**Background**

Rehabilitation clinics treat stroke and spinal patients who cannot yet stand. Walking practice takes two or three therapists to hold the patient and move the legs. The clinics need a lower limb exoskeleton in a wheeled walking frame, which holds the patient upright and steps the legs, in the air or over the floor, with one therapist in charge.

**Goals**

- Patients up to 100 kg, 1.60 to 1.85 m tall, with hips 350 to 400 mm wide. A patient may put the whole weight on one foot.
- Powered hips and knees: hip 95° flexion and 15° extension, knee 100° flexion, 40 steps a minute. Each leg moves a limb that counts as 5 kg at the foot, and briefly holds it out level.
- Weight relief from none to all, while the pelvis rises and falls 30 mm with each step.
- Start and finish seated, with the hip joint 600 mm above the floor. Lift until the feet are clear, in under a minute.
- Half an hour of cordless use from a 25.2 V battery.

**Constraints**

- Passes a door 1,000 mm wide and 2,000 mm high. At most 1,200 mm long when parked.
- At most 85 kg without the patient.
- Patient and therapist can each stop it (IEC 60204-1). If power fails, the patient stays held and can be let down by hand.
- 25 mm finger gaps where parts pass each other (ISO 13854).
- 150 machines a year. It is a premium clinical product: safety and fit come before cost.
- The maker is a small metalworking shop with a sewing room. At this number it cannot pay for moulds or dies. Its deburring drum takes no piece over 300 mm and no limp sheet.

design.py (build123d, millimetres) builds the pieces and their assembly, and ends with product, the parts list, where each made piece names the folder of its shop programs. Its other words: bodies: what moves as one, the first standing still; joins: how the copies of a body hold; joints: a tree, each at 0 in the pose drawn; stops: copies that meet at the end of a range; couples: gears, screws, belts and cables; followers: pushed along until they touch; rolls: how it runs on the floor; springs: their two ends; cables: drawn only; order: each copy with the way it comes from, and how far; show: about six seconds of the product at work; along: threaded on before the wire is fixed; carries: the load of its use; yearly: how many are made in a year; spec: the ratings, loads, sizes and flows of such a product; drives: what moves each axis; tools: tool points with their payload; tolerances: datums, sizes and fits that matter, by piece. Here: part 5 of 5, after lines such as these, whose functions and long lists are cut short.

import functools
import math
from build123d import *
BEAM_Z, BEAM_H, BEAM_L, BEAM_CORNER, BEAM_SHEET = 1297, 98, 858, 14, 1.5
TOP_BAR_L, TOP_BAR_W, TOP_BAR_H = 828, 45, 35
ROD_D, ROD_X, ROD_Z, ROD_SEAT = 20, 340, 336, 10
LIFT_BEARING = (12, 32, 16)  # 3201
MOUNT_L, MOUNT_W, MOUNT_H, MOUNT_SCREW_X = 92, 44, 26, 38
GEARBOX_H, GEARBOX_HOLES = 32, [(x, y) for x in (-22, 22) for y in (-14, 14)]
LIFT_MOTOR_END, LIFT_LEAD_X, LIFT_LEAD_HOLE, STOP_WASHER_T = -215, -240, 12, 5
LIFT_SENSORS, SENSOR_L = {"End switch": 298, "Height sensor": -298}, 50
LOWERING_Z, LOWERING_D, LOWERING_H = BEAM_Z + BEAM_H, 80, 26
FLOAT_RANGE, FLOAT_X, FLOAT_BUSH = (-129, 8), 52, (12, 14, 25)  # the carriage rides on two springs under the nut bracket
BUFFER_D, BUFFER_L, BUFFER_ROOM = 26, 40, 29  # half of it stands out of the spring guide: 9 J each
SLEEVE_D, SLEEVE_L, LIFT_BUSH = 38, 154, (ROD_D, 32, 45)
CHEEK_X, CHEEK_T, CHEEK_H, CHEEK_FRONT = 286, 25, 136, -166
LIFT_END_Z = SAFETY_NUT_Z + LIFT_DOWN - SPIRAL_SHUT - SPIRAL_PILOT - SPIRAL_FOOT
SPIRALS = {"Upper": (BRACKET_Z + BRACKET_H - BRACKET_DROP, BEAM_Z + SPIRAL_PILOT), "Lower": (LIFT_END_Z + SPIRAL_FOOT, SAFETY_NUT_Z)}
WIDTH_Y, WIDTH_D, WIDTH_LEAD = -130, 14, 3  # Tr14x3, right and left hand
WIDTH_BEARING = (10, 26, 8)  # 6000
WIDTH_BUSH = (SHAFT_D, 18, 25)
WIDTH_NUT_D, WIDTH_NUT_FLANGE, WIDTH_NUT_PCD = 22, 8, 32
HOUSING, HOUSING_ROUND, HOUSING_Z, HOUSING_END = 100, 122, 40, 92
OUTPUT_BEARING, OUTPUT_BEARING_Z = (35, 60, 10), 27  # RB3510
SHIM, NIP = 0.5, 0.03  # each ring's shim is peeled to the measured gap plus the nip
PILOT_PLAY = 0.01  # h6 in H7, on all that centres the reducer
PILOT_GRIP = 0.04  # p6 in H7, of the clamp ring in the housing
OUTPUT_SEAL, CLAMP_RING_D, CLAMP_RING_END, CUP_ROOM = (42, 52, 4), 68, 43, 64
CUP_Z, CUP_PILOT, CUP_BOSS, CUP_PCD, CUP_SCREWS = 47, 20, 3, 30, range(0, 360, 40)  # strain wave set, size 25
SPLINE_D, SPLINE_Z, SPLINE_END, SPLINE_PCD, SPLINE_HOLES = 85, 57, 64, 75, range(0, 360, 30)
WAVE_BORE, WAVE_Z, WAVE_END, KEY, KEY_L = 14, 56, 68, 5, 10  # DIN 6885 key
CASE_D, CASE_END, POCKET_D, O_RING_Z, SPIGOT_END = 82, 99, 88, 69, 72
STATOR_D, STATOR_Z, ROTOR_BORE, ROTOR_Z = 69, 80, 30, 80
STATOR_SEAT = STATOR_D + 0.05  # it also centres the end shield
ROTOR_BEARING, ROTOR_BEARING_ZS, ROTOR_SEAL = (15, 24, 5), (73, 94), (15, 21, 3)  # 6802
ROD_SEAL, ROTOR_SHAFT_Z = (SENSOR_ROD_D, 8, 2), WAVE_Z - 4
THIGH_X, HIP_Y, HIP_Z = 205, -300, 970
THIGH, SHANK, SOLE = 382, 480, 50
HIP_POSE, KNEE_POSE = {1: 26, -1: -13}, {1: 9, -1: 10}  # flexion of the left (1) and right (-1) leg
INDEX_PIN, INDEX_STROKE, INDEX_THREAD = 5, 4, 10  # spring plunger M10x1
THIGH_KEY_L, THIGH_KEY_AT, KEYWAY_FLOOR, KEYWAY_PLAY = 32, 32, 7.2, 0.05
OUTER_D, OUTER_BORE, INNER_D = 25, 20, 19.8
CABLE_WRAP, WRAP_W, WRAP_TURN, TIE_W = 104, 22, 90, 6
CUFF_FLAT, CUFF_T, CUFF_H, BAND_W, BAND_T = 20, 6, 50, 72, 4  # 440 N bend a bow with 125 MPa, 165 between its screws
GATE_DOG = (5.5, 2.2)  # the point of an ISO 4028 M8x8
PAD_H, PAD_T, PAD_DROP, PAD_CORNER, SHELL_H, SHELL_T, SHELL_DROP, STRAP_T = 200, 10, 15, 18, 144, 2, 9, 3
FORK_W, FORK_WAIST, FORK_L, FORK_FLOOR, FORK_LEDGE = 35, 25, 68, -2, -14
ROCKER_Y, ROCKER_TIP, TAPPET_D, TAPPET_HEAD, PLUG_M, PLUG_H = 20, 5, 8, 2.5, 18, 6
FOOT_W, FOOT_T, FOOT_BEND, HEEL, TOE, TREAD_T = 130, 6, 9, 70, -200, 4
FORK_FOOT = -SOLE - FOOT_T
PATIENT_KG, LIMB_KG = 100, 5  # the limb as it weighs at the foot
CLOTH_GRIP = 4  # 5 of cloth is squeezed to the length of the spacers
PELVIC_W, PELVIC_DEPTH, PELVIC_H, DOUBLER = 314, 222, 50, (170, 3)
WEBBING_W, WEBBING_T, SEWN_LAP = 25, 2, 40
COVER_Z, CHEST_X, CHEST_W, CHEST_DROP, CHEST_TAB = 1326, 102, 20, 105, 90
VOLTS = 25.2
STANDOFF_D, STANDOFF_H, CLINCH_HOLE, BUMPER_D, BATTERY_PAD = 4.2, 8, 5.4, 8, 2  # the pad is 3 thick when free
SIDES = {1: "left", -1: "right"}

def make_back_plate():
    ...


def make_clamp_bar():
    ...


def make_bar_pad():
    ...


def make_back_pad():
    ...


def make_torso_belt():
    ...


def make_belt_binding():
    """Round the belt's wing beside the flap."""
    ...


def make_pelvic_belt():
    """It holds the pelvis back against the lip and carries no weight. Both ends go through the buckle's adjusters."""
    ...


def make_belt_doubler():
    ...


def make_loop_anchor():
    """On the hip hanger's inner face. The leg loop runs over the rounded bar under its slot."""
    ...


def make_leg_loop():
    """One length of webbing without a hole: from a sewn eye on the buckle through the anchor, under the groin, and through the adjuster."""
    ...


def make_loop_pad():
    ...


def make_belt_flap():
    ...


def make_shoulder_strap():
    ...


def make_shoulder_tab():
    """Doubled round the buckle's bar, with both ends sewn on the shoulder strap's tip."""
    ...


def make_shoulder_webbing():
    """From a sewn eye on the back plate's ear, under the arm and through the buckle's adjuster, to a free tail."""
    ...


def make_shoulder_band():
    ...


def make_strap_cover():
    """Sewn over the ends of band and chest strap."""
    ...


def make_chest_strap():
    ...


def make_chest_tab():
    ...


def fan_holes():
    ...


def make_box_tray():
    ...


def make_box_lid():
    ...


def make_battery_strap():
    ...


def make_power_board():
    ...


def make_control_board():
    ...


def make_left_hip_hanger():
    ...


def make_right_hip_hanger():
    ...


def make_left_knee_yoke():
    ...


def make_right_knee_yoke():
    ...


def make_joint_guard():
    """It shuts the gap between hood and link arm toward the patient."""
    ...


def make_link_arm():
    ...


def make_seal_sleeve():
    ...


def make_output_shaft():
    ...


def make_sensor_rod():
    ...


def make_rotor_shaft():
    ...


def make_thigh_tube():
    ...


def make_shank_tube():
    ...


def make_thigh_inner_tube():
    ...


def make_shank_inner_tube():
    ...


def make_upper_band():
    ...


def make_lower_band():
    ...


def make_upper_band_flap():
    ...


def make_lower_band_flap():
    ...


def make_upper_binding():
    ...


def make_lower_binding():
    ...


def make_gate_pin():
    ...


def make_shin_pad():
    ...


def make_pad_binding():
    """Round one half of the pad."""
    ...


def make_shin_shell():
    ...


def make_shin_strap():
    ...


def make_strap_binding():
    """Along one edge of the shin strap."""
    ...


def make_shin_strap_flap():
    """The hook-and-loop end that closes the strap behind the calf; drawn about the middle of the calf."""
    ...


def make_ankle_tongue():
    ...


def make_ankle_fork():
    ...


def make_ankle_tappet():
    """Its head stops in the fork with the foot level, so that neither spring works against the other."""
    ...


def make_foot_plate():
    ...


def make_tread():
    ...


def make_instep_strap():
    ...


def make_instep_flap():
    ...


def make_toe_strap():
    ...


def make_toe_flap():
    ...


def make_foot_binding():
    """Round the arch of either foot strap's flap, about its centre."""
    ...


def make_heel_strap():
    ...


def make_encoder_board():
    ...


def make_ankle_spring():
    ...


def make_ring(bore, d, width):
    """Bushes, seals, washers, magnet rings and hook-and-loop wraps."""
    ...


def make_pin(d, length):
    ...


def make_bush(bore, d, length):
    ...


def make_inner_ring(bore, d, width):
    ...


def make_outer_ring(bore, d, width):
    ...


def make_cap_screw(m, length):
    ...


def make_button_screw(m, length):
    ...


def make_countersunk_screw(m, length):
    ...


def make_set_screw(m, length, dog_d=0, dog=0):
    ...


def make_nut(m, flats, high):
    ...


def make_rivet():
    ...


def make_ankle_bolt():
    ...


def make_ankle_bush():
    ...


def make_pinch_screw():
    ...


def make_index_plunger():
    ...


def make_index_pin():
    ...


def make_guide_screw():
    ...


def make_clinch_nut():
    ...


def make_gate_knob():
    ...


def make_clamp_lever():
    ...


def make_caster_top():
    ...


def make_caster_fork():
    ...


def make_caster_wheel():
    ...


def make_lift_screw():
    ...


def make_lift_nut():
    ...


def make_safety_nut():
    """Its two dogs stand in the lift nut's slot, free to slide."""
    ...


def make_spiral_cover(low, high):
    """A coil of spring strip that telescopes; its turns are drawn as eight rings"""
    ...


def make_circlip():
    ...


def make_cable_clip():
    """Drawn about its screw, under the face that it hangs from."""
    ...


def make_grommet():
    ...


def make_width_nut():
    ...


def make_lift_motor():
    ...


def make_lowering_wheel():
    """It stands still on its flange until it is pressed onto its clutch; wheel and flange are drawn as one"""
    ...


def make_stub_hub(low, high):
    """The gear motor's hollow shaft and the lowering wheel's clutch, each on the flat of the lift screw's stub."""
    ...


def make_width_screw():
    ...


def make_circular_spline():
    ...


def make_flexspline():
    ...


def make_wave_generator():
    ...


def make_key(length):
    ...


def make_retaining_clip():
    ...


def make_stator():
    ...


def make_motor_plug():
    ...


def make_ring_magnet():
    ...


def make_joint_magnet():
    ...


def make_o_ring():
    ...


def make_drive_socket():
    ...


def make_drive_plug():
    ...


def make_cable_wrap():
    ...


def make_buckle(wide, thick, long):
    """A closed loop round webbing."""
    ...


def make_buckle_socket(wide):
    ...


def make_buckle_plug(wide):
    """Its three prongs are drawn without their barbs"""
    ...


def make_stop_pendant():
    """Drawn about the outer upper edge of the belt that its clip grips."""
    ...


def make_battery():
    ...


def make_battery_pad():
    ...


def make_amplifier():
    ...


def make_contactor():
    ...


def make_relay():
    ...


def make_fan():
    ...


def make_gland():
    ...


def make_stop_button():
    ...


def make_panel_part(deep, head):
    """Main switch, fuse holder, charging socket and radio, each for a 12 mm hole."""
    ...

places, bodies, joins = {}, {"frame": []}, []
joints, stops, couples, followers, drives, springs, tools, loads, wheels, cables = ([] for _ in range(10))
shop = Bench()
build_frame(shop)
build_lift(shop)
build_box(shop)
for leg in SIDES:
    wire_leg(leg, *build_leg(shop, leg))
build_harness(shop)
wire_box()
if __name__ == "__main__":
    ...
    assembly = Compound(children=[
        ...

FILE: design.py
        *[at * make_left_hip_hanger() for at in places["Left hip hanger"]],  # Left hip hanger
        *[at * make_right_hip_hanger() for at in places["Right hip hanger"]],  # Right hip hanger
        *[at * make_left_knee_yoke() for at in places["Left knee yoke"]],  # Left knee yoke
        *[at * make_right_knee_yoke() for at in places["Right knee yoke"]],  # Right knee yoke
        *[at * make_link_arm() for at in places["Link arm"]],  # Link arm
        *[at * make_thigh_tube() for at in places["Thigh tube"]],  # Thigh tube
        *[at * make_shank_tube() for at in places["Shank tube"]],  # Shank tube
        *[at * make_ankle_tongue() for at in places["Ankle tongue"]],  # Ankle tongue
        *[at * make_ankle_fork() for at in places["Ankle fork"]],  # Ankle fork
        *[at * make_ankle_tappet() for at in places["Ankle tappet"]],  # Ankle tappet
        *[at * make_output_shaft() for at in places["Output shaft"]],  # Output shaft
        *[at * make_rotor_shaft() for at in places["Rotor shaft"]],  # Rotor shaft
        *[at * make_seal_sleeve() for at in places["Seal sleeve"]],  # Seal sleeve
        *[at * make_thigh_inner_tube() for at in places["Thigh inner tube"]],  # Thigh inner tube
        *[at * make_shank_inner_tube() for at in places["Shank inner tube"]],  # Shank inner tube
        *[at * make_sensor_rod() for at in places["Sensor rod"]],  # Sensor rod
        *[at * make_gate_pin() for at in places["Gate pin"]],  # Gate pin
        *[at * make_ankle_spring() for at in places["Ankle spring"]],  # Ankle spring
        *[at * make_back_plate() for at in places["Back plate"]],  # Back plate
        *[at * make_clamp_bar() for at in places["Clamp bar"]],  # Clamp bar
        *[at * make_loop_anchor() for at in places["Loop anchor"]],  # Loop anchor
        *[at * make_foot_plate() for at in places["Foot plate"]],  # Foot plate
        *[at * make_box_tray() for at in places["Box tray"]],  # Box tray
        *[at * make_box_lid() for at in places["Box lid"]],  # Box lid
        *[at * make_battery_strap() for at in places["Battery strap"]],  # Battery strap
        *[at * make_shin_shell() for at in places["Shin shell"]],  # Shin shell
        *[at * make_joint_guard() for at in places["Joint guard"]],  # Joint guard
        *[at * make_tread() for at in places["Tread"]],  # Tread
        *[at * make_upper_band() for at in places["Upper band"]],  # Upper band
        *[at * make_lower_band() for at in places["Lower band"]],  # Lower band
        *[at * make_upper_band_flap() for at in places["Upper band flap"]],  # Upper band flap
        *[at * make_lower_band_flap() for at in places["Lower band flap"]],  # Lower band flap
        *[at * make_shin_pad() for at in places["Shin pad"]],  # Shin pad
        *[at * make_shin_strap() for at in places["Shin strap"]],  # Shin strap

        *[at * make_shin_strap_flap() for at in places["Shin strap flap"]],  # Shin strap flap
        *[at * make_instep_strap() for at in places["Instep strap"]],  # Instep strap
        *[at * make_instep_flap() for at in places["Instep flap"]],  # Instep flap
        *[at * make_toe_strap() for at in places["Toe strap"]],  # Toe strap
        *[at * make_toe_flap() for at in places["Toe flap"]],  # Toe flap
        *[at * make_heel_strap() for at in places["Heel strap"]],  # Heel strap
        *[at * make_torso_belt() for at in places["Torso belt"]],  # Torso belt
        *[at * make_shoulder_strap() for at in places["Shoulder strap"]],  # Shoulder strap
        *[at * make_back_pad() for at in places["Back pad"]],  # Back pad
        *[at * make_bar_pad() for at in places["Bar pad"]],  # Bar pad
        *[at * make_belt_flap() for at in places["Belt flap"]],  # Belt flap
        *[at * make_pelvic_belt() for at in places["Pelvic belt"]],  # Pelvic belt
        *[at * make_belt_doubler() for at in places["Belt doubler"]],  # Belt doubler
        *[at * make_leg_loop() for at in places["Leg loop"]],  # Leg loop
        *[at * make_loop_pad() for at in places["Loop pad"]],  # Loop pad
        *[at * make_shoulder_tab() for at in places["Shoulder tab"]],  # Shoulder tab
        *[at * make_strap_cover() for at in places["Strap cover"]],  # Strap cover
        *[at * make_chest_strap() for at in places["Chest strap"]],  # Chest strap
        *[at * make_chest_tab() for at in places["Chest tab"]],  # Chest tab
        *[at * make_shoulder_webbing() for at in places["Shoulder webbing"]],  # Shoulder webbing
        *[at * make_shoulder_band() for at in places["Shoulder band"]],  # Shoulder band
        *[at * make_belt_binding() for at in places["Belt binding"]],  # Belt binding
        *[at * make_upper_binding() for at in places["Upper binding"]],  # Upper binding
        *[at * make_lower_binding() for at in places["Lower binding"]],  # Lower binding
        *[at * make_pad_binding() for at in places["Pad binding"]],  # Pad binding
        *[at * make_strap_binding() for at in places["Strap binding"]],  # Strap binding
        *[at * make_foot_binding() for at in places["Foot binding"]],  # Foot binding
        *[at * make_encoder_board() for at in places["Encoder board"]],  # Encoder board
        *[at * make_power_board() for at in places["Power board"]],  # Power board
        *[at * make_control_board() for at in places["Control board"]],  # Control board
        *[at * make_cap_screw(2.5, 6) for at in places["Screw M2.5x6"]],  # Screw M2.5x6
        *[at * make_cap_screw(3, 8) for at in places["Screw M3x8"]],  # Screw M3x8
        *[at * make_cap_screw(3, 16) for at in places["Screw M3x16"]],  # Screw M3x16
        *[at * make_cap_screw(3, 55) for at in places["Screw M3x55"]],  # Screw M3x55
        *[at * make_cap_screw(4, 12) for at in places["Screw M4x12"]],  # Screw M4x12
        *[at * make_cap_screw(4, 16) for at in places["Screw M4x16"]],  # Screw M4x16
        *[at * make_cap_screw(4, 20) for at in places["Screw M4x20"]],  # Screw M4x20
        *[at * make_cap_screw(4, 35) for at in places["Screw M4x35"]],  # Screw M4x35
        *[at * make_cap_screw(5, 10) for at in places["Screw M5x10"]],  # Screw M5x10
        *[at * make_cap_screw(5, 16) for at in places["Screw M5x16"]],  # Screw M5x16
        *[at * make_cap_screw(5, 20) for at in places["Screw M5x20"]],  # Screw M5x20
        *[at * make_cap_screw(6, 10) for at in places["Screw M6x10"]],  # Screw M6x10
        *[at * make_cap_screw(6, 16) for at in places["Screw M6x16"]],  # Screw M6x16
        *[at * make_cap_screw(6, 20) for at in places["Screw M6x20"]],  # Screw M6x20
        *[at * make_cap_screw(6, 25) for at in places["Screw M6x25"]],  # Screw M6x25
        *[at * make_cap_screw(6, 30) for at in places["Screw M6x30"]],  # Screw M6x30
        *[at * make_cap_screw(8, 20) for at in places["Screw M8x20"]],  # Screw M8x20
        *[at * make_cap_screw(10, 55) for at in places["Screw M10x55"]],  # Screw M10x55
        *[at * make_cap_screw(12, 40) for at in places["Screw M12x40"]],  # Screw M12x40
        *[at * make_cap_screw(6, 25) for at in places["Bright screw M6x25"]],  # Bright screw M6x25
        *[at * make_button_screw(3, 8) for at in places["Button screw M3x8"]],  # Button screw M3x8
        *[at * make_button_screw(3, 10) for at in places["Button screw M3x10"]],  # Button screw M3x10
        *[at * make_button_screw(4, 6) for at in places["Button screw M4x6"]],  # Button screw M4x6
        *[at * make_button_screw(5, 10) for at in places["Button screw M5x10"]],  # Button screw M5x10
        *[at * make_button_screw(5, 12) for at in places["Button screw M5x12"]],  # Button screw M5x12
        *[at * make_button_screw(5, 20) for at in places["Button screw M5x20"]],  # Button screw M5x20
        *[at * make_button_screw(6, 16) for at in places["Button screw M6x16"]],  # Button screw M6x16
        *[at * make_button_screw(6, 25) for at in places["Button screw M6x25"]],  # Button screw M6x25
        *[at * make_countersunk_screw(3, 8) for at in places["Countersunk screw M3x8"]],  # Countersunk screw M3x8
        *[at * make_countersunk_screw(5, 20) for at in places["Countersunk screw M5x20"]],  # Countersunk screw M5x20
        *[at * make_set_screw(4, 8) for at in places["Set screw M4x8"]],  # Set screw M4x8
        *[at * make_pinch_screw() for at in places["Pinch screw"]],  # Pinch screw
        *[at * make_gate_knob() for at in places["Gate knob"]],  # Gate knob
        *[at * make_clamp_lever() for at in places["Clamp lever"]],  # Clamp lever
        *[at * make_ankle_bolt() for at in places["Ankle bolt"]],  # Ankle bolt
        *[at * make_nut(8, 13, 9.2) for at in places["Lock nut M8"]],  # Lock nut M8
        *[at * make_nut(12, 19, 8) for at in places["Bearing nut"]],  # Bearing nut
        *[at * make_ring(5.3, 15, 1.2) for at in places["Strap washer"]],  # Strap washer
        *[at * make_ring(6.6, 26, STOP_WASHER_T) for at in places["Stop washer"]],  # Stop washer
        *[at * make_rivet() for at in places["Rivet"]],  # Rivet
        *[at * make_pin(3, 20) for at in places["Dowel 3x20"]],  # Dowel 3x20
        *[at * make_pin(5, 16) for at in places["Dowel 5x16"]],  # Dowel 5x16
        *[at * make_pin(6, 20) for at in places["Dowel 6x20"]],  # Dowel 6x20
        *[at * make_pin(4.03, 20) for at in places["Spring pin 4x20"]],  # Spring pin 4x20
        *[at * make_pin(4.03, 26) for at in places["Spring pin 4x26"]],  # Spring pin 4x26
        *[at * make_pin(4.03, 30) for at in places["Spring pin 4x30"]],  # Spring pin 4x30
        *[at * make_key(KEY_L) for at in places["Key"]],  # Key
        *[at * make_key(THIGH_KEY_L) for at in places["Thigh key"]],  # Thigh key
        *[at * make_retaining_clip() for at in places["Retaining clip"]],  # Retaining clip
        *[at * make_ring(3, STANDOFF_D, STANDOFF_H) for at in places["Standoff"]],  # Standoff
        *[at * make_caster_top() for at in places["Caster top"]],  # Caster top
        *[at * make_caster_fork() for at in places["Caster fork"]],  # Caster fork
        *[at * make_caster_wheel() for at in places["Caster wheel"]],  # Caster wheel
        *[at * make_lift_screw() for at in places["Lift screw"]],  # Lift screw
        *[at * make_lift_nut() for at in places["Lift nut"]],  # Lift nut
        *[at * make_safety_nut() for at in places["Safety nut"]],  # Safety nut
        *[at * make_spiral_cover(*SPIRALS["Upper"]) for at in places["Upper spiral cover"]],  # Upper spiral cover
        *[at * make_spiral_cover(*SPIRALS["Lower"]) for at in places["Lower spiral cover"]],  # Lower spiral cover
        *[at * make_lift_motor() for at in places["Lift motor"]],  # Lift motor
        *[at * make_stub_hub(0.2, GEARBOX_H - 2.1) for at in places["Lift motor output"]],  # Lift motor output
        *[at * make_outer_ring(*LIFT_BEARING) for at in places["Lift bearing outer"]],  # Lift bearing outer
        *[at * make_inner_ring(*LIFT_BEARING) for at in places["Lift bearing inner"]],  # Lift bearing inner
        *[at * make_ring(ROD_D + 0.08, LIFT_BUSH[1] - 0.01, LIFT_BUSH[2]) for at in places["Lift bush"]],  # Lift bush
        *[at * make_circlip() for at in places["Circlip"]],  # Circlip
        *[at * make_bush(*FLOAT_BUSH) for at in places["Float bush"]],  # Float bush
        *[at * make_ring(FLOAT_BUSH[0] + 0.1, BUFFER_D, BUFFER_L) for at in places["Float buffer"]],  # Float buffer
        *[at * make_pin(12, SENSOR_L) for at in places["End switch"]],  # End switch
        *[at * make_pin(12, SENSOR_L) for at in places["Height sensor"]],  # Height sensor
        *[at * make_nut(12, 17, 4) for at in places["Sensor nut"]],  # Sensor nut
        *[at * make_lowering_wheel() for at in places["Lowering wheel"]],  # Lowering wheel
        *[at * make_stub_hub(1.05, LOWERING_H / 2 + 0.95) for at in places["Lowering clutch"]],  # Lowering clutch
        *[at * make_width_screw() for at in places["Width screw"]],  # Width screw
        *[at * make_width_nut() for at in places["Width nut"]],  # Width nut
        *[at * make_outer_ring(*WIDTH_BEARING) for at in places["Width bearing outer"]],  # Width bearing outer
        *[at * make_inner_ring(*WIDTH_BEARING) for at in places["Width bearing inner"]],  # Width bearing inner
        *[at * make_bush(*WIDTH_BUSH) for at in places["Width bush"]],  # Width bush
        *[at * make_ankle_bush() for at in places["Ankle bush"]],  # Ankle bush
        *[at * make_set_screw(PLUG_M, PLUG_H) for at in places["Spring plug"]],  # Spring plug
        *[at * make_circular_spline() for at in places["Circular spline"]],  # Circular spline
        *[at * make_flexspline() for at in places["Flexspline"]],  # Flexspline
        *[at * make_wave_generator() for at in places["Wave generator"]],  # Wave generator
        *[at * make_stator() for at in places["Stator"]],  # Stator
        *[at * make_ring(ROTOR_BORE, 41, 12.5) for at in places["Rotor"]],  # Rotor
        *[at * make_outer_ring(*OUTPUT_BEARING) for at in places["Output bearing outer"]],  # Output bearing outer
        *[at * make_inner_ring(*OUTPUT_BEARING) for at in places["Output bearing inner"]],  # Output bearing inner
        *[at * make_ring(OUTPUT_SEAL[1], OUTPUT_BEARING[1] - 0.2, SHIM) for at in places["Outer shim"]],  # Outer shim
        *[at * make_ring(OUTPUT_BEARING[0] + 0.2, OUTPUT_SEAL[0], SHIM) for at in places["Inner shim"]],  # Inner shim
        *[at * make_outer_ring(*ROTOR_BEARING) for at in places["Rotor bearing outer"]],  # Rotor bearing outer
        *[at * make_inner_ring(*ROTOR_BEARING) for at in places["Rotor bearing inner"]],  # Rotor bearing inner
        *[at * make_ring(21, ROTOR_BEARING[1] - 0.2, SHIM) for at in places["Rotor shim"]],  # Rotor shim
        *[at * make_ring(OUTPUT_SEAL[0], OUTPUT_SEAL[1], OUTPUT_SEAL[2] - 0.2) for at in places["Output seal"]],  # Output seal
        *[at * make_ring(*ROTOR_SEAL) for at in places["Rotor seal"]],  # Rotor seal
        *[at * make_o_ring() for at in places["O-ring"]],  # O-ring
        *[at * make_ring_magnet() for at in places["Ring magnet"]],  # Ring magnet
        *[at * make_joint_magnet() for at in places["Joint magnet"]],  # Joint magnet
        *[at * make_drive_socket() for at in places["Drive socket"]],  # Drive socket
        *[at * make_drive_plug() for at in places["Drive plug"]],  # Drive plug
        *[at * make_motor_plug() for at in places["Motor plug"]],  # Motor plug
        *[at * make_cable_wrap() for at in places["Cable wrap"]],  # Cable wrap
        *[at * make_ring(OUTER_D, OUTER_D + 6, TIE_W) for at in places["Yoke tie"]],  # Yoke tie
        *[at * make_buckle(BAND_W, BAND_T + STRAP_T, 9) for at in places["Band buckle"]],  # Band buckle
        *[at * make_buckle_socket(WEBBING_W) for at in places["Strap buckle"]],  # Strap buckle
        *[at * make_buckle_plug(WEBBING_W) for at in places["Strap buckle plug"]],  # Strap buckle plug
        *[at * make_buckle_socket(PELVIC_H) for at in places["Pelvic buckle"]],  # Pelvic buckle
        *[at * make_buckle_plug(PELVIC_H) for at in places["Pelvic buckle plug"]],  # Pelvic buckle plug
        *[at * make_buckle_socket(WEBBING_W) for at in places["Loop buckle"]],  # Loop buckle
        *[at * make_buckle_plug(WEBBING_W) for at in places["Loop buckle plug"]],  # Loop buckle plug
        *[at * make_buckle_socket(CHEST_W) for at in places["Chest buckle"]],  # Chest buckle
        *[at * make_buckle_plug(CHEST_W) for at in places["Chest buckle plug"]],  # Chest buckle plug
        *[at * make_battery() for at in places["Battery"]],  # Battery
        *[at * make_ring(STANDOFF_D - 0.04, BUMPER_D, 4) for at in places["Battery bumper"]],  # Battery bumper
        *[at * make_amplifier() for at in places["Servo amplifier"]],  # Servo amplifier
        *[at * make_contactor() for at in places["Contactor"]],  # Contactor
        *[at * make_relay() for at in places["Braking relay"]],  # Braking relay
        *[at * make_fan() for at in places["Fan"]],  # Fan
        *[at * make_gland() for at in places["Cable gland"]],  # Cable gland
        *[at * make_nut(12, 15, 3) for at in places["Gland nut"]],  # Gland nut
        *[at * make_stop_button() for at in places["Stop button"]],  # Stop button
        *[at * make_stop_pendant() for at in places["Stop pendant"]],  # Stop pendant
        *[at * make_nut(22, 27, 5) for at in places["Button nut"]],  # Button nut
        *[at * make_panel_part(24, 6) for at in places["Main switch"]],  # Main switch
        *[at * make_panel_part(32, 10) for at in places["Fuse holder"]],  # Fuse holder
        *[at * make_panel_part(18, 5) for at in places["Charging socket"]],  # Charging socket
        *[at * make_panel_part(22, 18) for at in places["Radio"]],  # Radio
        *[at * make_nut(12, 14, 2.5) for at in places["Panel nut"]],  # Panel nut
        *[at * make_set_screw(6, 10, 4, 3) for at in places["Dog screw"]],  # Dog screw
        *[at * make_set_screw(6, 8, 4, 1.5) for at in places["Sleeve screw"]],  # Sleeve screw
        *[at * make_index_plunger() for at in places["Index plunger"]],  # Index plunger
        *[at * make_index_pin() for at in places["Index pin"]],  # Index pin
        *[at * make_set_screw(8, 8, *GATE_DOG) for at in places["Locating screw"]],  # Locating screw
        *[at * make_guide_screw() for at in places["Guide screw"]],  # Guide screw
        *[at * make_nut(5, 8, 6.2) for at in places["Lock nut M5"]],  # Lock nut M5
        *[at * make_clinch_nut() for at in places["Clinch nut"]],  # Clinch nut
        *[at * make_ring(5.3, 8, CLOTH_GRIP) for at in places["Strap spacer"]],  # Strap spacer
        *[at * make_ring(3.2, 6, STRAP_T) for at in places["Shell spacer"]],  # Shell spacer
        *[at * make_ring(*ROD_SEAL) for at in places["Rod seal"]],  # Rod seal
        *[at * make_ring(6, LIFT_LEAD_HOLE + 0.4, TOP_BAR_H) for at in places["Cable sleeve"]],  # Cable sleeve
        *[at * make_grommet() for at in places["Grommet"]],  # Grommet
        *[at * make_cable_clip() for at in places["Cable clip"]],  # Cable clip
        *[at * make_battery_pad() for at in places["Battery pad"]],  # Battery pad
    ])


# ================================================================ the product
AL, HARD_AL, SHEET_AL, STEEL = "aluminium 6061-T6", "aluminium 7075-T6", "aluminium 5052-H32", "mild steel S235"
CLOTH = "fabric"  # foam laminated between two cloths, and webbing
ROSE, BRIGHT, GUNMETAL, BLACK = "#dca883 anodised", "aluminium", "#55534f anodised", "#232323 anodised"
ROSE_PAINT, SILVER_PAINT, BLACK_PAINT = "#dca883 paint", "#c3c4c8 paint", "#232323 paint"
GREY_CLOTH, DARK_CLOTH, BLACK_CLOTH = "#b9b6b0 fabric", "#46433f fabric", "#1c1e22 fabric"
CASTER = "swivel castor 75 with brake, 80 kg"
REDUCER = "strain wave reducer set, size 25, short cup, 100:1, 47 N m rated, 110 N m peak"
MOTOR = "frameless brushless motor 69 x 10, 24 V 170 W, 0.74 N m, with thermistor and keyed header"
LIFT_MOTOR = "bevel gear motor 24 V 170 W, 5 N m at 225 rpm, hollow shaft, with spring-applied brake of 1.5 N m at the shaft, CANopen driver and absolute multi-turn encoder"
PLUNGER = "spring index plunger M10x1 with pull knob, hardened 5 mm pin, 5 to 15 N"
LIFT_SET = "lead screw Tr16x4 with machined ends, flange nut and safety nut"
SPIRAL_COVER = "telescopic spiral cover for a lead screw, 23 x 40, 50 to 700 long"
LOWERING_WHEEL = "safety handwheel 80 with bearing flange, push-in clutch and fold-away handle, 10 bore"
LOOP_BUCKLE = "aluminium quick-release buckle with adjuster for 25 webbing, 9 kN"
STRAP_BUCKLE, PELVIC_BUCKLE = "side-release buckle with adjuster for 25 webbing", "side-release buckle with two adjusters for 50 webbing"
WIDTH_SET = "lead screw Tr14x3, right and left hand, with machined ends and two flange nuts"


def made(folder, material, finish):
    return {"folder": folder, "material": material, "finish": finish}


def bought(name, finish=None, grams=None, **more):
    return {key: value for key, value in {"bought": name, "finish": finish, "grams": grams, **more}.items() if value}


def thread(male, d, pitch, start, end, at=(0, 0)):
    return {"male": male, "d": d, "pitch": pitch, "from": [*at, start], "to": [*at, end]}


def fit(d, z, size="js6"):
    """The band of a round about z. A pilot is drawn at the middle of its band."""
    return {"at": [d / 2, 0, z], "size": size}


# Hip, knee and ankle from heel strike to toe-off, and from there through the swing
STANCE = [(20, 5, 0), (17, 7, -4), (14, 8, -6), (10, 7, -3), (5, 5, 0), (0, 5, 5), (-5, 5, 10), (-9, 7, 13), (-13, 10, 15)]
SWING = [STANCE[-1], (-5, 32, 15), (5, 50, 15), (16, 62, 8), (26, 64, 0), (31, 54, 0), (31, 38, 0), (26, 19, 0), STANCE[0]]
STRAIGHT, HIGH_STEP, SEATED = (0, 2, 0), (62, 80, 0), (88, 88, 0)
WALKING_LIFT = -8  # the springs then take about half the patient's weight


def ankle_at(hip, knee, _):
    """How far the ankle lies ahead of the hip, and below it."""
    return [THIGH * f(math.radians(hip)) + SHANK * f(math.radians(hip - knee)) for f in (math.sin, math.cos)]


def hip_height(hip, knee, ankle):
    """With heel or toe on the floor."""
    pitch = math.radians(hip - knee + ankle)
    return ankle_at(hip, knee, ankle)[1] + (TREAD_T - FORK_FOOT) * math.cos(pitch) + max(end * math.sin(pitch) for end in (HEEL, TOE))


def stride(left, right, seconds, **more):
    for (side, hand), (hip, knee, ankle) in zip(SIDES.items(), (left, right)):
        more.update({f"{hand} hip": hip - HIP_POSE[side], f"{hand} knee": knee - KNEE_POSE[side], f"{hand} ankle": ankle})
    return {"move": more, "seconds": seconds}


def walk(steps):
    """The standing foot keeps its place on the floor and draws the frame along; the carriage rides on its springs."""
    reach = [ankle_at(*phase)[0] for phase in STANCE]
    for step in range(steps):
        for k in range(step > 0, len(STANCE)):
            legs, roll = (STANCE[k], SWING[k])[::(-1) ** step], step * (reach[0] - reach[-1]) + reach[0] - reach[k]
            rise = math.ceil(max(hip_height(*leg) for leg in legs)) + 3 - HIP_Z - WALKING_LIFT
            yield {**stride(*legs, 0.18 if roll else 0.8, roll=round(roll), lift=WALKING_LIFT, float=rise), "steady": bool(roll)}


product = {
    "name": "Lower limb rehabilitation exoskeleton with walking frame",
    "yearly": 150,
    "pieces": {
        "Base rail": made("base_rail", STEEL, SILVER_PAINT),
        "Rail cap": made("rail_cap", STEEL, SILVER_PAINT),
        "Upright": made("upright", STEEL, SILVER_PAINT),
        "Upright plug": made("upright_plug", STEEL, SILVER_PAINT),
        "Handrail": made("handrail", STEEL, SILVER_PAINT),
        "Rear post": made("rear_post", STEEL, SILVER_PAINT),
        "Push bar": made("push_bar", STEEL, SILVER_PAINT),
        "Cross tube": made("cross_tube", STEEL, SILVER_PAINT),
        "Caster plate": made("caster_plate", STEEL, SILVER_PAINT),
        "Shelf": made("shelf", STEEL, SILVER_PAINT),
        "Top bar": made("top_bar", AL, BRIGHT),
        "Lift mount": made("lift_mount", AL, BRIGHT),
        "Nut bracket": made("nut_bracket", AL, BRIGHT),
        "Stop sleeve": made("stop_sleeve", AL, BRIGHT),
        "Spiral seat": made("spiral_seat", "acetal (POM)", "black plastic"),
        "Float hood": made("float_hood", SHEET_AL, BLACK_PAINT),
        "Hood lid": made("hood_lid", SHEET_AL, BLACK_PAINT),
        "Hood front": made("hood_front", SHEET_AL, BLACK_PAINT),
        "Float block": made("float_block", AL, BLACK),
        "Float rod": made("float_rod", "hardened shaft steel", "chrome"),
        "Spring guide": made("spring_guide", "acetal (POM)", "black plastic"),
        "Float spring": made("float_spring", "spring steel", "blackened steel"),
        "Drive cap": made("drive_cap", AL, BRIGHT),
        "Motor case": made("motor_case", AL, BRIGHT),
        "End shield": made("end_shield", AL, BRIGHT),
        "Clamp ring": made("clamp_ring", AL, BRIGHT),
        "Beam panel": made("beam_panel", SHEET_AL, ROSE_PAINT),
        "Beam lid": made("beam_lid", SHEET_AL, ROSE_PAINT),
        "Upper cuff": made("upper_cuff", AL, ROSE),
        "Lower cuff": made("lower_cuff", AL, ROSE),
        "Gate arm": made("gate_arm", HARD_AL, ROSE),
        "Gate plate": made("gate_plate", HARD_AL, ROSE),
        "Pad slider": made("pad_slider", AL, ROSE),
        "Guide rod": made("guide_rod", "hardened shaft steel", "chrome"),
        "Width shaft": made("width_shaft", "hardened shaft steel", "chrome"),
        "Front rod clamp": made("front_rod_clamp", AL, ROSE),
        "Rear rod clamp": made("rear_rod_clamp", AL, ROSE),
        "Handwheel": made("handwheel", AL, ROSE),
        "Drive housing": made("drive_housing", AL, ROSE),
        "Lock sleeve": made("lock_sleeve", AL, ROSE),
        "Guide sleeve": made("guide_sleeve", AL, ROSE),
        "Pinch collar": made("pinch_collar", STEEL, "blackened steel"),
        "Cuff clamp": made("cuff_clamp", AL, ROSE),
        "Cuff rail": made("cuff_rail", HARD_AL, ROSE),
        "Left gate clamp": made("left_gate_clamp", HARD_AL, ROSE),
        "Right gate clamp": made("right_gate_clamp", HARD_AL, ROSE),
        "Left knuckle": made("left_knuckle", HARD_AL, ROSE),
        "Right knuckle": made("right_knuckle", HARD_AL, ROSE),
        "Slide sleeve": made("slide_sleeve", AL, GUNMETAL),
        "Cheek": made("cheek", AL, GUNMETAL),
        "Bearing cap": made("bearing_cap", AL, GUNMETAL),
        "Back beam": made("back_beam", AL, BLACK),
        "Back rib": made("back_rib", AL, BLACK),
        "Slider": made("slider", AL, BLACK),
        "Plug plate": made("plug_plate", AL, BLACK),
        "Hip arm": made("hip_arm", HARD_AL, BLACK),
        "Left hip hanger": made("left_hip_hanger", HARD_AL, ROSE),
        "Right hip hanger": made("right_hip_hanger", HARD_AL, ROSE),
        "Left knee yoke": made("left_knee_yoke", HARD_AL, ROSE),
        "Right knee yoke": made("right_knee_yoke", HARD_AL, ROSE),
        "Link arm": made("link_arm", HARD_AL, ROSE),
        "Thigh tube": made("thigh_tube", HARD_AL, ROSE),
        "Shank tube": made("shank_tube", HARD_AL, ROSE),
        "Ankle tongue": made("ankle_tongue", "alloy steel 42CrMo4", "nickel"),
        "Ankle fork": made("ankle_fork", HARD_AL, ROSE),
        "Ankle tappet": made("ankle_tappet", "alloy steel 42CrMo4", "blackened steel"),
        "Output shaft": made("output_shaft", "alloy steel 42CrMo4", "blackened steel"),
        "Rotor shaft": made("rotor_shaft", "alloy steel 42CrMo4", "blackened steel"),
        "Seal sleeve": made("seal_sleeve", "alloy steel 42CrMo4", "blackened steel"),
        "Thigh inner tube": made("thigh_inner_tube", "alloy steel 42CrMo4", "nickel"),
        "Shank inner tube": made("shank_inner_tube", "alloy steel 42CrMo4", "nickel"),
        "Sensor rod": made("sensor_rod", "stainless steel 304", "chrome"),
        "Gate pin": made("gate_pin", "stainless steel 304", "stainless steel"),
        "Ankle spring": made("ankle_spring", "spring steel", "blackened steel"),
        "Back plate": made("back_plate", AL, BLACK),
        "Clamp bar": made("clamp_bar", AL, BLACK),
        "Loop anchor": made("loop_anchor", HARD_AL, BLACK),
        "Foot plate": made("foot_plate", SHEET_AL, BLACK),
        "Box tray": made("box_tray", SHEET_AL, GUNMETAL),
        "Box lid": made("box_lid", SHEET_AL, GUNMETAL),
        "Battery strap": made("battery_strap", SHEET_AL, GUNMETAL),
        "Shin shell": made("shin_shell", "ABS", "white plastic"),
        "Joint guard": made("joint_guard", "ABS", "light grey plastic"),
        "Tread": made("tread", "rubber NR", "black rubber"),
        "Upper band": made("upper_band", CLOTH, GREY_CLOTH),
        "Lower band": made("lower_band", CLOTH, GREY_CLOTH),
        "Upper band flap": made("upper_band_flap", CLOTH, GREY_CLOTH),
        "Lower band flap": made("lower_band_flap", CLOTH, GREY_CLOTH),
        "Shin pad": made("shin_pad", CLOTH, GREY_CLOTH),
        "Shin strap": made("shin_strap", CLOTH, GREY_CLOTH),
        "Shin strap flap": made("shin_strap_flap", CLOTH, GREY_CLOTH),
        "Instep strap": made("instep_strap", CLOTH, GREY_CLOTH),
        "Instep flap": made("instep_flap", CLOTH, GREY_CLOTH),
        "Toe strap": made("toe_strap", CLOTH, GREY_CLOTH),
        "Toe flap": made("toe_flap", CLOTH, GREY_CLOTH),
        "Heel strap": made("heel_strap", CLOTH, GREY_CLOTH),
        "Torso belt": made("torso_belt", CLOTH, GREY_CLOTH),
        "Shoulder strap": made("shoulder_strap", CLOTH, GREY_CLOTH),
        "Back pad": made("back_pad", CLOTH, GREY_CLOTH),
        "Bar pad": made("bar_pad", CLOTH, GREY_CLOTH),
        "Belt flap": made("belt_flap", CLOTH, BLACK_CLOTH),
        "Pelvic belt": made("pelvic_belt", CLOTH, BLACK_CLOTH),
        "Belt doubler": made("belt_doubler", CLOTH, BLACK_CLOTH),
        "Leg loop": made("leg_loop", CLOTH, BLACK_CLOTH),
        "Loop pad": made("loop_pad", CLOTH, BLACK_CLOTH),
        "Shoulder tab": made("shoulder_tab", CLOTH, BLACK_CLOTH),
        "Strap cover": made("strap_cover", CLOTH, BLACK_CLOTH),
        "Chest strap": made("chest_strap", CLOTH, BLACK_CLOTH),
        "Chest tab": made("chest_tab", CLOTH, BLACK_CLOTH),
        "Shoulder webbing": made("shoulder_webbing", CLOTH, BLACK_CLOTH),
        "Shoulder band": made("shoulder_band", CLOTH, BLACK_CLOTH),
        "Belt binding": made("belt_binding", CLOTH, DARK_CLOTH),
        "Upper binding": made("upper_binding", CLOTH, DARK_CLOTH),
        "Lower binding": made("lower_binding", CLOTH, DARK_CLOTH),
        "Pad binding": made("pad_binding", CLOTH, DARK_CLOTH),
        "Strap binding": made("strap_binding", CLOTH, DARK_CLOTH),
        "Foot binding": made("foot_binding", CLOTH, DARK_CLOTH),
        "Encoder board": made("encoder_board", "FR4", "green plastic"),
        "Power board": made("power_board", "FR4", "green plastic"),
        "Control board": made("control_board", "FR4", "green plastic"),
        "Screw M2.5x6": bought("ISO4762 M2.5x6"),
        "Screw M3x8": bought("ISO4762 M3x8"),
        "Screw M3x16": bought("ISO4762 M3x16"),
        "Screw M3x55": bought("ISO4762 M3x55"),
        "Screw M4x12": bought("ISO4762 M4x12"),
        "Screw M4x16": bought("ISO4762 M4x16"),
        "Screw M4x20": bought("ISO4762 M4x20", "zinc steel"),
        "Screw M4x35": bought("ISO4762 M4x35"),
        "Screw M5x10": bought("ISO4762 M5x10"),
        "Screw M5x16": bought("ISO4762 M5x16"),
        "Screw M5x20": bought("ISO4762 M5x20"),
        "Screw M6x10": bought("ISO4762 M6x10"),
        "Screw M6x16": bought("ISO4762 M6x16"),
        "Screw M6x20": bought("ISO4762 M6x20"),
        "Screw M6x25": bought("ISO4762 M6x25"),
        "Screw M6x30": bought("ISO4762 M6x30"),
        "Screw M8x20": bought("ISO4762 M8x20"),
        "Screw M10x55": bought("ISO4762 M10x55"),
        "Screw M12x40": bought("ISO4762 M12x40"),
        "Bright screw M6x25": bought("ISO4762 M6x25", "zinc steel"),
        "Button screw M3x8": bought("ISO7380 M3x8"),
        "Button screw M3x10": bought("ISO7380 M3x10", "stainless steel"),
        "Button screw M4x6": bought("ISO7380 M4x6"),
        "Button screw M5x10": bought("ISO7380 M5x10"),
        "Button screw M5x12": bought("ISO7380 M5x12"),
        "Button screw M5x20": bought("ISO7380 M5x20"),
        "Button screw M6x16": bought("ISO7380 M6x16"),
        "Button screw M6x25": bought("ISO7380 M6x25"),
        "Countersunk screw M3x8": bought("ISO10642 M3x8"),
        "Countersunk screw M5x20": bought("ISO10642 M5x20"),
        "Set screw M4x8": bought("ISO4026 M4x8"),
        "Pinch screw": bought("DIN 653 knurled screw M5x10", "blackened steel", 11, threads=[thread(True, 5, 0.8, 0, -10)]),
        "Gate knob": bought("fluted knob 16 with M4x12 stud", "black plastic", 4, threads=[thread(True, 4, 0.7, 0, -12)]),
        "Clamp lever": bought("adjustable clamp lever with M5x20 screw", "black plastic", 16, threads=[thread(True, 5, 0.8, 0, -20)]),
        "Ankle bolt": bought("low-head shoulder screw 10 x 35, M8", "stainless steel", 32, threads=[thread(True, 8, 1.25, -FORK_W, -FORK_W - 13)]),
        "Lock nut M8": bought("ISO7040 M8"),
        "Bearing nut": bought("bearing lock nut M12x1, 19 x 8, with locking screw", "blackened steel", 13, threads=[thread(False, 12, 1, 0, 8)]),
        "Strap washer": bought("ISO 7093 washer M5", "zinc steel", 1.4),
        "Stop washer": bought("shaft end washer 6.6 x 26 x 5", "zinc steel", 19),
        "Rivet": bought("RIVET 4x9"),
        "Dowel 3x20": bought("ISO2338 3x20"),
        "Dowel 5x16": bought("ISO 8734 hardened dowel pin 5x16", "steel", 2.4),
        "Dowel 6x20": bought("ISO 8734 hardened dowel pin 6x20", "steel", 4.4),
        "Spring pin 4x20": bought("ISO 8750 coiled pin 4x20", "stainless steel", 1.5),
        "Spring pin 4x26": bought("ISO 8750 coiled pin 4x26", "stainless steel", 2),
        "Spring pin 4x30": bought("ISO 8750 coiled pin 4x30", "stainless steel", 2.2),
        "Key": bought("DIN 6885 A parallel key 5x5x10", "steel", 1.8),
        "Thigh key": bought("DIN 6885 A parallel key 5x5x32", "steel", 6),
        "Retaining clip": bought("DIN6799 10"),
        "Standoff": bought("STANDOFF M3x8"),
        "Caster top": bought(CASTER, "zinc steel", 250),
        "Caster fork": bought(CASTER, "light grey plastic", 260),
        "Caster wheel": bought(CASTER, "grey rubber", 120),
        "Lift screw": bought(LIFT_SET, "steel", 1070, threads=[thread(True, 12, 1, LIFT_BEARING[2] - 2, MOUNT_H - 2), thread(False, 6, 1, LIFT_END_Z - BEAM_Z - TOP_BAR_H, LIFT_END_Z - BEAM_Z - TOP_BAR_H + 16)]),
        "Lift nut": bought(LIFT_SET, "bronze", 250),
        "Safety nut": bought(LIFT_SET, "bronze", 80),
        "Upper spiral cover": bought(SPIRAL_COVER, "blackened steel", 230),
        "Lower spiral cover": bought(SPIRAL_COVER, "blackened steel", 230),
        "Lift motor": bought(LIFT_MOTOR, "zinc steel", 920),
        "Lift motor output": bought(LIFT_MOTOR, "steel", 40),
        "Lift bearing outer": bought("double-row angular contact ball bearing 3201-2RS", "steel", 38),
        "Lift bearing inner": bought("double-row angular contact ball bearing 3201-2RS", "steel", 20),
        "Lift bush": bought("self-aligning linear ball bush 20 x 32 x 45, sealed, 4 kN", "dark grey plastic", 66),
        "Circlip": bought("DIN 472 circlip 32 x 1.2", "blackened steel", 2.2, material="spring steel"),
        "Float bush": bought("steel-backed PTFE plain bush 12 x 14 x 25", "steel", 7.5),
        "Float buffer": bought("cellular polyurethane buffer 12 x 26 x 40, 9 J", "#d8c27a rubber", 9, material="foam"),
        "End switch": bought("photoelectric proximity switch M12x1, 24 V, opens at 84 mm", "nickel", 25, threads=[thread(True, 12, 1, 0, SENSOR_L)]),
        "Height sensor": bought("laser distance sensor M12x1, 24 V, to 1 m", "nickel", 25, threads=[thread(True, 12, 1, 0, SENSOR_L)]),
        "Sensor nut": bought("sensor lock nut M12x1", "nickel", 4, threads=[thread(False, 12, 1, 0, 4)]),
        "Lowering wheel": bought(LOWERING_WHEEL, "black plastic", 150),
        "Lowering clutch": bought(LOWERING_WHEEL, "steel", 18),
        "Width screw": bought(WIDTH_SET, "steel", 660, threads=[thread(True, WIDTH_D, WIDTH_LEAD, -CHEEK_X, CHEEK_X)]),
        "Width nut": bought(WIDTH_SET, "bronze", 120, threads=[thread(False, WIDTH_D, WIDTH_LEAD, -27, WIDTH_NUT_FLANGE)]),
        "Width bearing outer": bought("BEARING 6000"),
        "Width bearing inner": bought("BEARING 6000"),
        "Width bush": bought("steel-backed PTFE plain bush 16 x 18 x 25", "steel", 10),
        "Ankle bush": bought("steel-backed PTFE flanged bush 10 x 12 x 9", "steel", 3.4),
        "Spring plug": bought("hexagon socket screw plug M18x1.5, 6 long, with locking patch", "blackened steel", 9, threads=[thread(True, PLUG_M, 1.5, 0, -PLUG_H)]),
        "Circular spline": bought(REDUCER, "steel", 115),
        "Flexspline": bought(REDUCER, "steel", 40),
        "Wave generator": bought(REDUCER, "steel", 110),
        "Stator": bought(MOTOR, "copper", 175),
        "Rotor": bought(MOTOR, "steel", 55),
        "Output bearing outer": bought("crossed roller bearing RB3510, 35 x 60 x 10", "steel", 90),
        "Output bearing inner": bought("crossed roller bearing RB3510, 35 x 60 x 10", "steel", 40),
        "Outer shim": bought("laminated peel shim 52 x 59.8, layers of 0.025", "stainless steel", 2.7),
        "Inner shim": bought("laminated peel shim 35.2 x 42, layers of 0.025", "stainless steel", 1.6),
        "Rotor bearing outer": bought("BEARING 6802"),
        "Rotor bearing inner": bought("BEARING 6802"),
        "Rotor shim": bought("laminated peel shim 21 x 23.8, layers of 0.025", "stainless steel", 0.4),
        "Output seal": bought("radial lip seal G 42x52x4, NBR", "black rubber", 5, material="rubber NBR"),
        "Rotor seal": bought("radial lip seal G 15x21x3, NBR", "black rubber", 1.5, material="rubber NBR"),
        "O-ring": bought("ORING 82x1.5", "black rubber", material="rubber NBR"),
        "Ring magnet": bought("encoder ring magnet 32, 44 poles on its face, on a hub with 12 bore", "black plastic", 6),
        "Joint magnet": bought("encoder magnet 10 x 2, diametrically magnetised, in an aluminium cup with 4 bore", "aluminium", 2),
        "Drive socket": bought("M12 push-pull panel socket, keyed; 5-pole 20 A for the motor, 12-pole for the encoders", "nickel", 9, threads=[thread(True, 12, 1, 0, -6)]),
        "Drive plug": bought("M12 push-pull cable plug, keyed", "black plastic", 8),
        "Motor plug": bought("keyed lead plug, three poles of 20 A and two for the thermistor", "black plastic", 2),
        "Cable wrap": bought("hook-and-loop cable tie, 22 wide", BLACK_CLOTH, 2, material="fabric"),
        "Yoke tie": bought("hook-and-loop tie, 6 wide", BLACK_CLOTH, 1, material="fabric"),
        "Band buckle": bought("webbing loop, 72 wide", "grey plastic", 5, material="acetal (POM)"),
        "Strap buckle": bought(STRAP_BUCKLE, "black plastic", 6, material="acetal (POM)"),
        "Strap buckle plug": bought(STRAP_BUCKLE, "black plastic", 5, material="acetal (POM)"),
        "Pelvic buckle": bought(PELVIC_BUCKLE, "black plastic", 13, material="acetal (POM)"),
        "Pelvic buckle plug": bought(PELVIC_BUCKLE, "black plastic", 9, material="acetal (POM)"),
        "Loop buckle": bought(LOOP_BUCKLE, BLACK, 30, material=HARD_AL),
        "Loop buckle plug": bought(LOOP_BUCKLE, BLACK, 20, material=HARD_AL),
        "Chest buckle": bought("socket of a side-release buckle, with adjuster, for 20 webbing", "black plastic", 5, material="acetal (POM)"),
        "Chest buckle plug": bought("plug of a side-release buckle for 20 webbing", "black plastic", 4, material="acetal (POM)"),
        "Battery": bought("lithium battery pack 25.2 V 10 Ah, 80 A peak, with protection board, thermistor and 40 A fuse at its terminal", "blue plastic", 1150),
        "Battery bumper": bought("rubber bush 4 x 8 x 4", "black rubber", 0.2, material="rubber NBR"),
        "Servo amplifier": bought("CANopen servo amplifier 24 V, 10 A continuous, 20 A peak, quadrature and BiSS-C encoder inputs", "black paint", 110),
        "Contactor": bought("DC contactor 80 A with mirror contact, coil 24 V 2 W", "black plastic", 180),
        "Braking relay": bought("flange-mount power relay, four NC contacts 12 A, coil 24 V 1.3 W", "black plastic", 50),
        "Fan": bought("fan 40 x 40 x 10, 24 V 1.5 W", "black plastic", 15, threads=[thread(False, 3, 0.5, 0, 10, spot) for spot in fan_holes()]),
        "Cable gland": bought("GLAND M12", "black plastic"),

        "Gland nut": bought("gland lock nut M12x1.5", "black plastic", 1, threads=[thread(False, 12, 1.5, 0, 3)]),
        "Stop button": bought("emergency stop button 22 mm, latching, two NC contacts 24 V 3 A", "red plastic", 45, threads=[thread(True, 22, 1, 0, -12)]),
        "Stop pendant": bought("hand-held emergency stop button with belt clip, latching, two NC contacts 24 V 3 A", "red plastic", 65),
        "Button nut": bought("panel nut M22x1", "black plastic", 2, threads=[thread(False, 22, 1, 0, 5)]),
        "Main switch": bought("latching push switch 12 mm, 24 V 5 A", "stainless steel", 12, threads=[thread(True, 12, 0.75, 0, -9)]),
        "Fuse holder": bought("panel fuse holder with 5 x 20 fuse, 5 A", "black plastic", 8, threads=[thread(True, 12, 0.75, 0, -9)]),
        "Charging socket": bought("charging socket 29.4 V 5 A, keyed, with inhibit contact", "nickel", 10, threads=[thread(True, 12, 0.75, 0, -9)]),
        "Radio": bought("panel-mount Bluetooth serial module with aerial, 3.3 V", "black plastic", 9, threads=[thread(True, 12, 0.75, 0, -9)]),
        "Panel nut": bought("panel nut M12x0.75", "nickel", 1, threads=[thread(False, 12, 0.75, 0, 2.5)]),
        "Dog screw": bought("ISO 4028 M6x10 set screw with dog point", "blackened steel", 1.5, threads=[thread(True, 6, 1, 0, -7)]),
        "Sleeve screw": bought("ISO 4028 M6x8 set screw with short dog point", "blackened steel", 1.2, threads=[thread(True, 6, 1, 0, -6.5)]),
        "Index plunger": bought(PLUNGER, "blackened steel", 9, threads=[thread(True, INDEX_THREAD, 1, 0, -4.5)]),
        "Index pin": bought(PLUNGER, "black plastic", 7),
        "Locating screw": bought("ISO 4028 M8x8 set screw with dog point", "blackened steel", 2.2, threads=[thread(True, 8, 1.25, 0, GATE_DOG[1] - 8)]),
        "Guide screw": bought("shoulder screw 4 x 6, M3", "blackened steel", 1.5, threads=[thread(True, 3, 0.5, 0, -5)]),
        "Lock nut M5": bought("ISO7040 M5"),
        "Clinch nut": bought("CLINCH M4"),
        "Strap spacer": bought("spacer 5.3 x 8 x 4", "aluminium", 0.3),
        "Shell spacer": bought("spacer 3.2 x 6 x 3", "aluminium", 0.2),
        "Rod seal": bought("radial lip seal G 4x8x2, NBR", "black rubber", 0.2, material="rubber NBR"),
        "Cable sleeve": bought("rubber cable grommet sleeve 6 x 12 x 35", "black rubber", 4, material="rubber NBR"),
        "Grommet": bought("rubber grommet, 19 bore, for a 25 hole in 1.5 sheet", "black rubber", 3, material="rubber NBR"),
        "Cable clip": bought("DIN 3016 rubber-lined cable clip 17 x 12", "blackened steel", 9),
        "Battery pad": bought("self-adhesive foam strip 100 x 30 x 3", "black rubber", 1, material="foam"),
    },
    "tolerances": {  # the fits that centre wave generator, cup and toothed ring on each other
        "Motor case": {"features": [fit(SPLINE_D - PILOT_PLAY, SPLINE_END + 1), fit(SPLINE_D - PILOT_PLAY, SPIGOT_END - 1), fit(STATOR_SEAT, CASE_END - 1, "H7")]},
        "End shield": {"features": [fit(STATOR_SEAT - PILOT_PLAY, CASE_END - 0.5)]},
        "Clamp ring": {"features": [fit(OUTPUT_BEARING[1] - PILOT_PLAY, HOUSING_Z - 1), fit(CUP_ROOM + PILOT_GRIP, CLAMP_RING_END + 1)]},
        "Output shaft": {"features": [fit(CUP_PILOT - PILOT_PLAY, CUP_Z + 1)]},
    },
    "bodies": bodies,
    "joins": joins,
    "joints": joints,  # the controller shuts out the pairs of angles at which a leg would reach shelf, cross tubes, float hood or lift screw
    "stops": stops,
    "couples": couples,
    "followers": followers,
    "drives": drives,
    "tools": tools,
    "springs": springs,
    "rolls": {"along": [0, -1, 0], "wheels": wheels},
    # Rails: battery 25.2 V, 40 A fuse; drive bus 25.2 V, 30 A rated, 72 A for a second, behind two contactors in series, four 15 A fuses and one of 7.5 A on the power board;
    #   logic 25.2 V, 5 A, behind fuse holder and main switch; 5 V 1 A and 3.3 V 0.25 A from the control board; 5 V for encoders from each amplifier.
    # Hip and knee motors (7.5 A rated, 18 A peak) and their thermistors: one servo amplifier each, by the 6 mm cable.
    # Motor encoder (RS-422 quadrature) and joint encoder (BiSS-C on RS-422): the two encoder inputs of the same amplifier, by the 5 mm cable.
    # Amplifiers and lift motor: CAN from the control board. The lift (7 A, not while the legs are at peak): the fifth fuse, by the 6 mm cable through the top bar.
    # End switch: the hard limit input of the lift motor's driver, which also lifts that motor's brake. Height sensor: an input of the same driver.
    #   Nut height less carriage height is the springs' travel, and so the weight relief.
    # Fan: the control board. Charging: through the 5 A fuse.
    # Without power the lift's brake holds, the patient hangs in the leg loops and is let down by the lowering wheel. A relay for each leg
    #   then shorts the windings of hip and knee: a raised leg (80 N m) sinks at 14 degrees a second, with 8 A in the contacts.
    # Stop button and stop pendant, in series: each of their two contacts lies in the coil circuit of one contactor and one braking relay.
    #   A capacitor holds these for 0.25 s, while the amplifiers stop the legs in 0.15 s (IEC 60204-1, category 1). The control board reads both
    #   channels and both mirror contacts, and charges the bus through 10 ohms before the contactors close.
    # The radio to the therapist's tablet, and the charging socket's contact that blocks all motion: inputs of the control board.
    "cables": cables,
    "order": shop.steps,
    "show": [
        *walk(2),
        stride(STRAIGHT, HIGH_STEP, 1.2, lift=138, float=-93),  # the springs carry the whole patient
        stride(HIGH_STEP, STRAIGHT, 1.0),
        stride(SEATED, SEATED, 1.0),
        stride(SEATED, SEATED, 1.4, lift=-312),
    ],
    "carries": [{"on": ["Leg loop-1", "Leg loop-2"], "newtons": 10 * PATIENT_KG}],
    "spec": {"grams": 75000, "volts": VOLTS, "loads": loads},
}
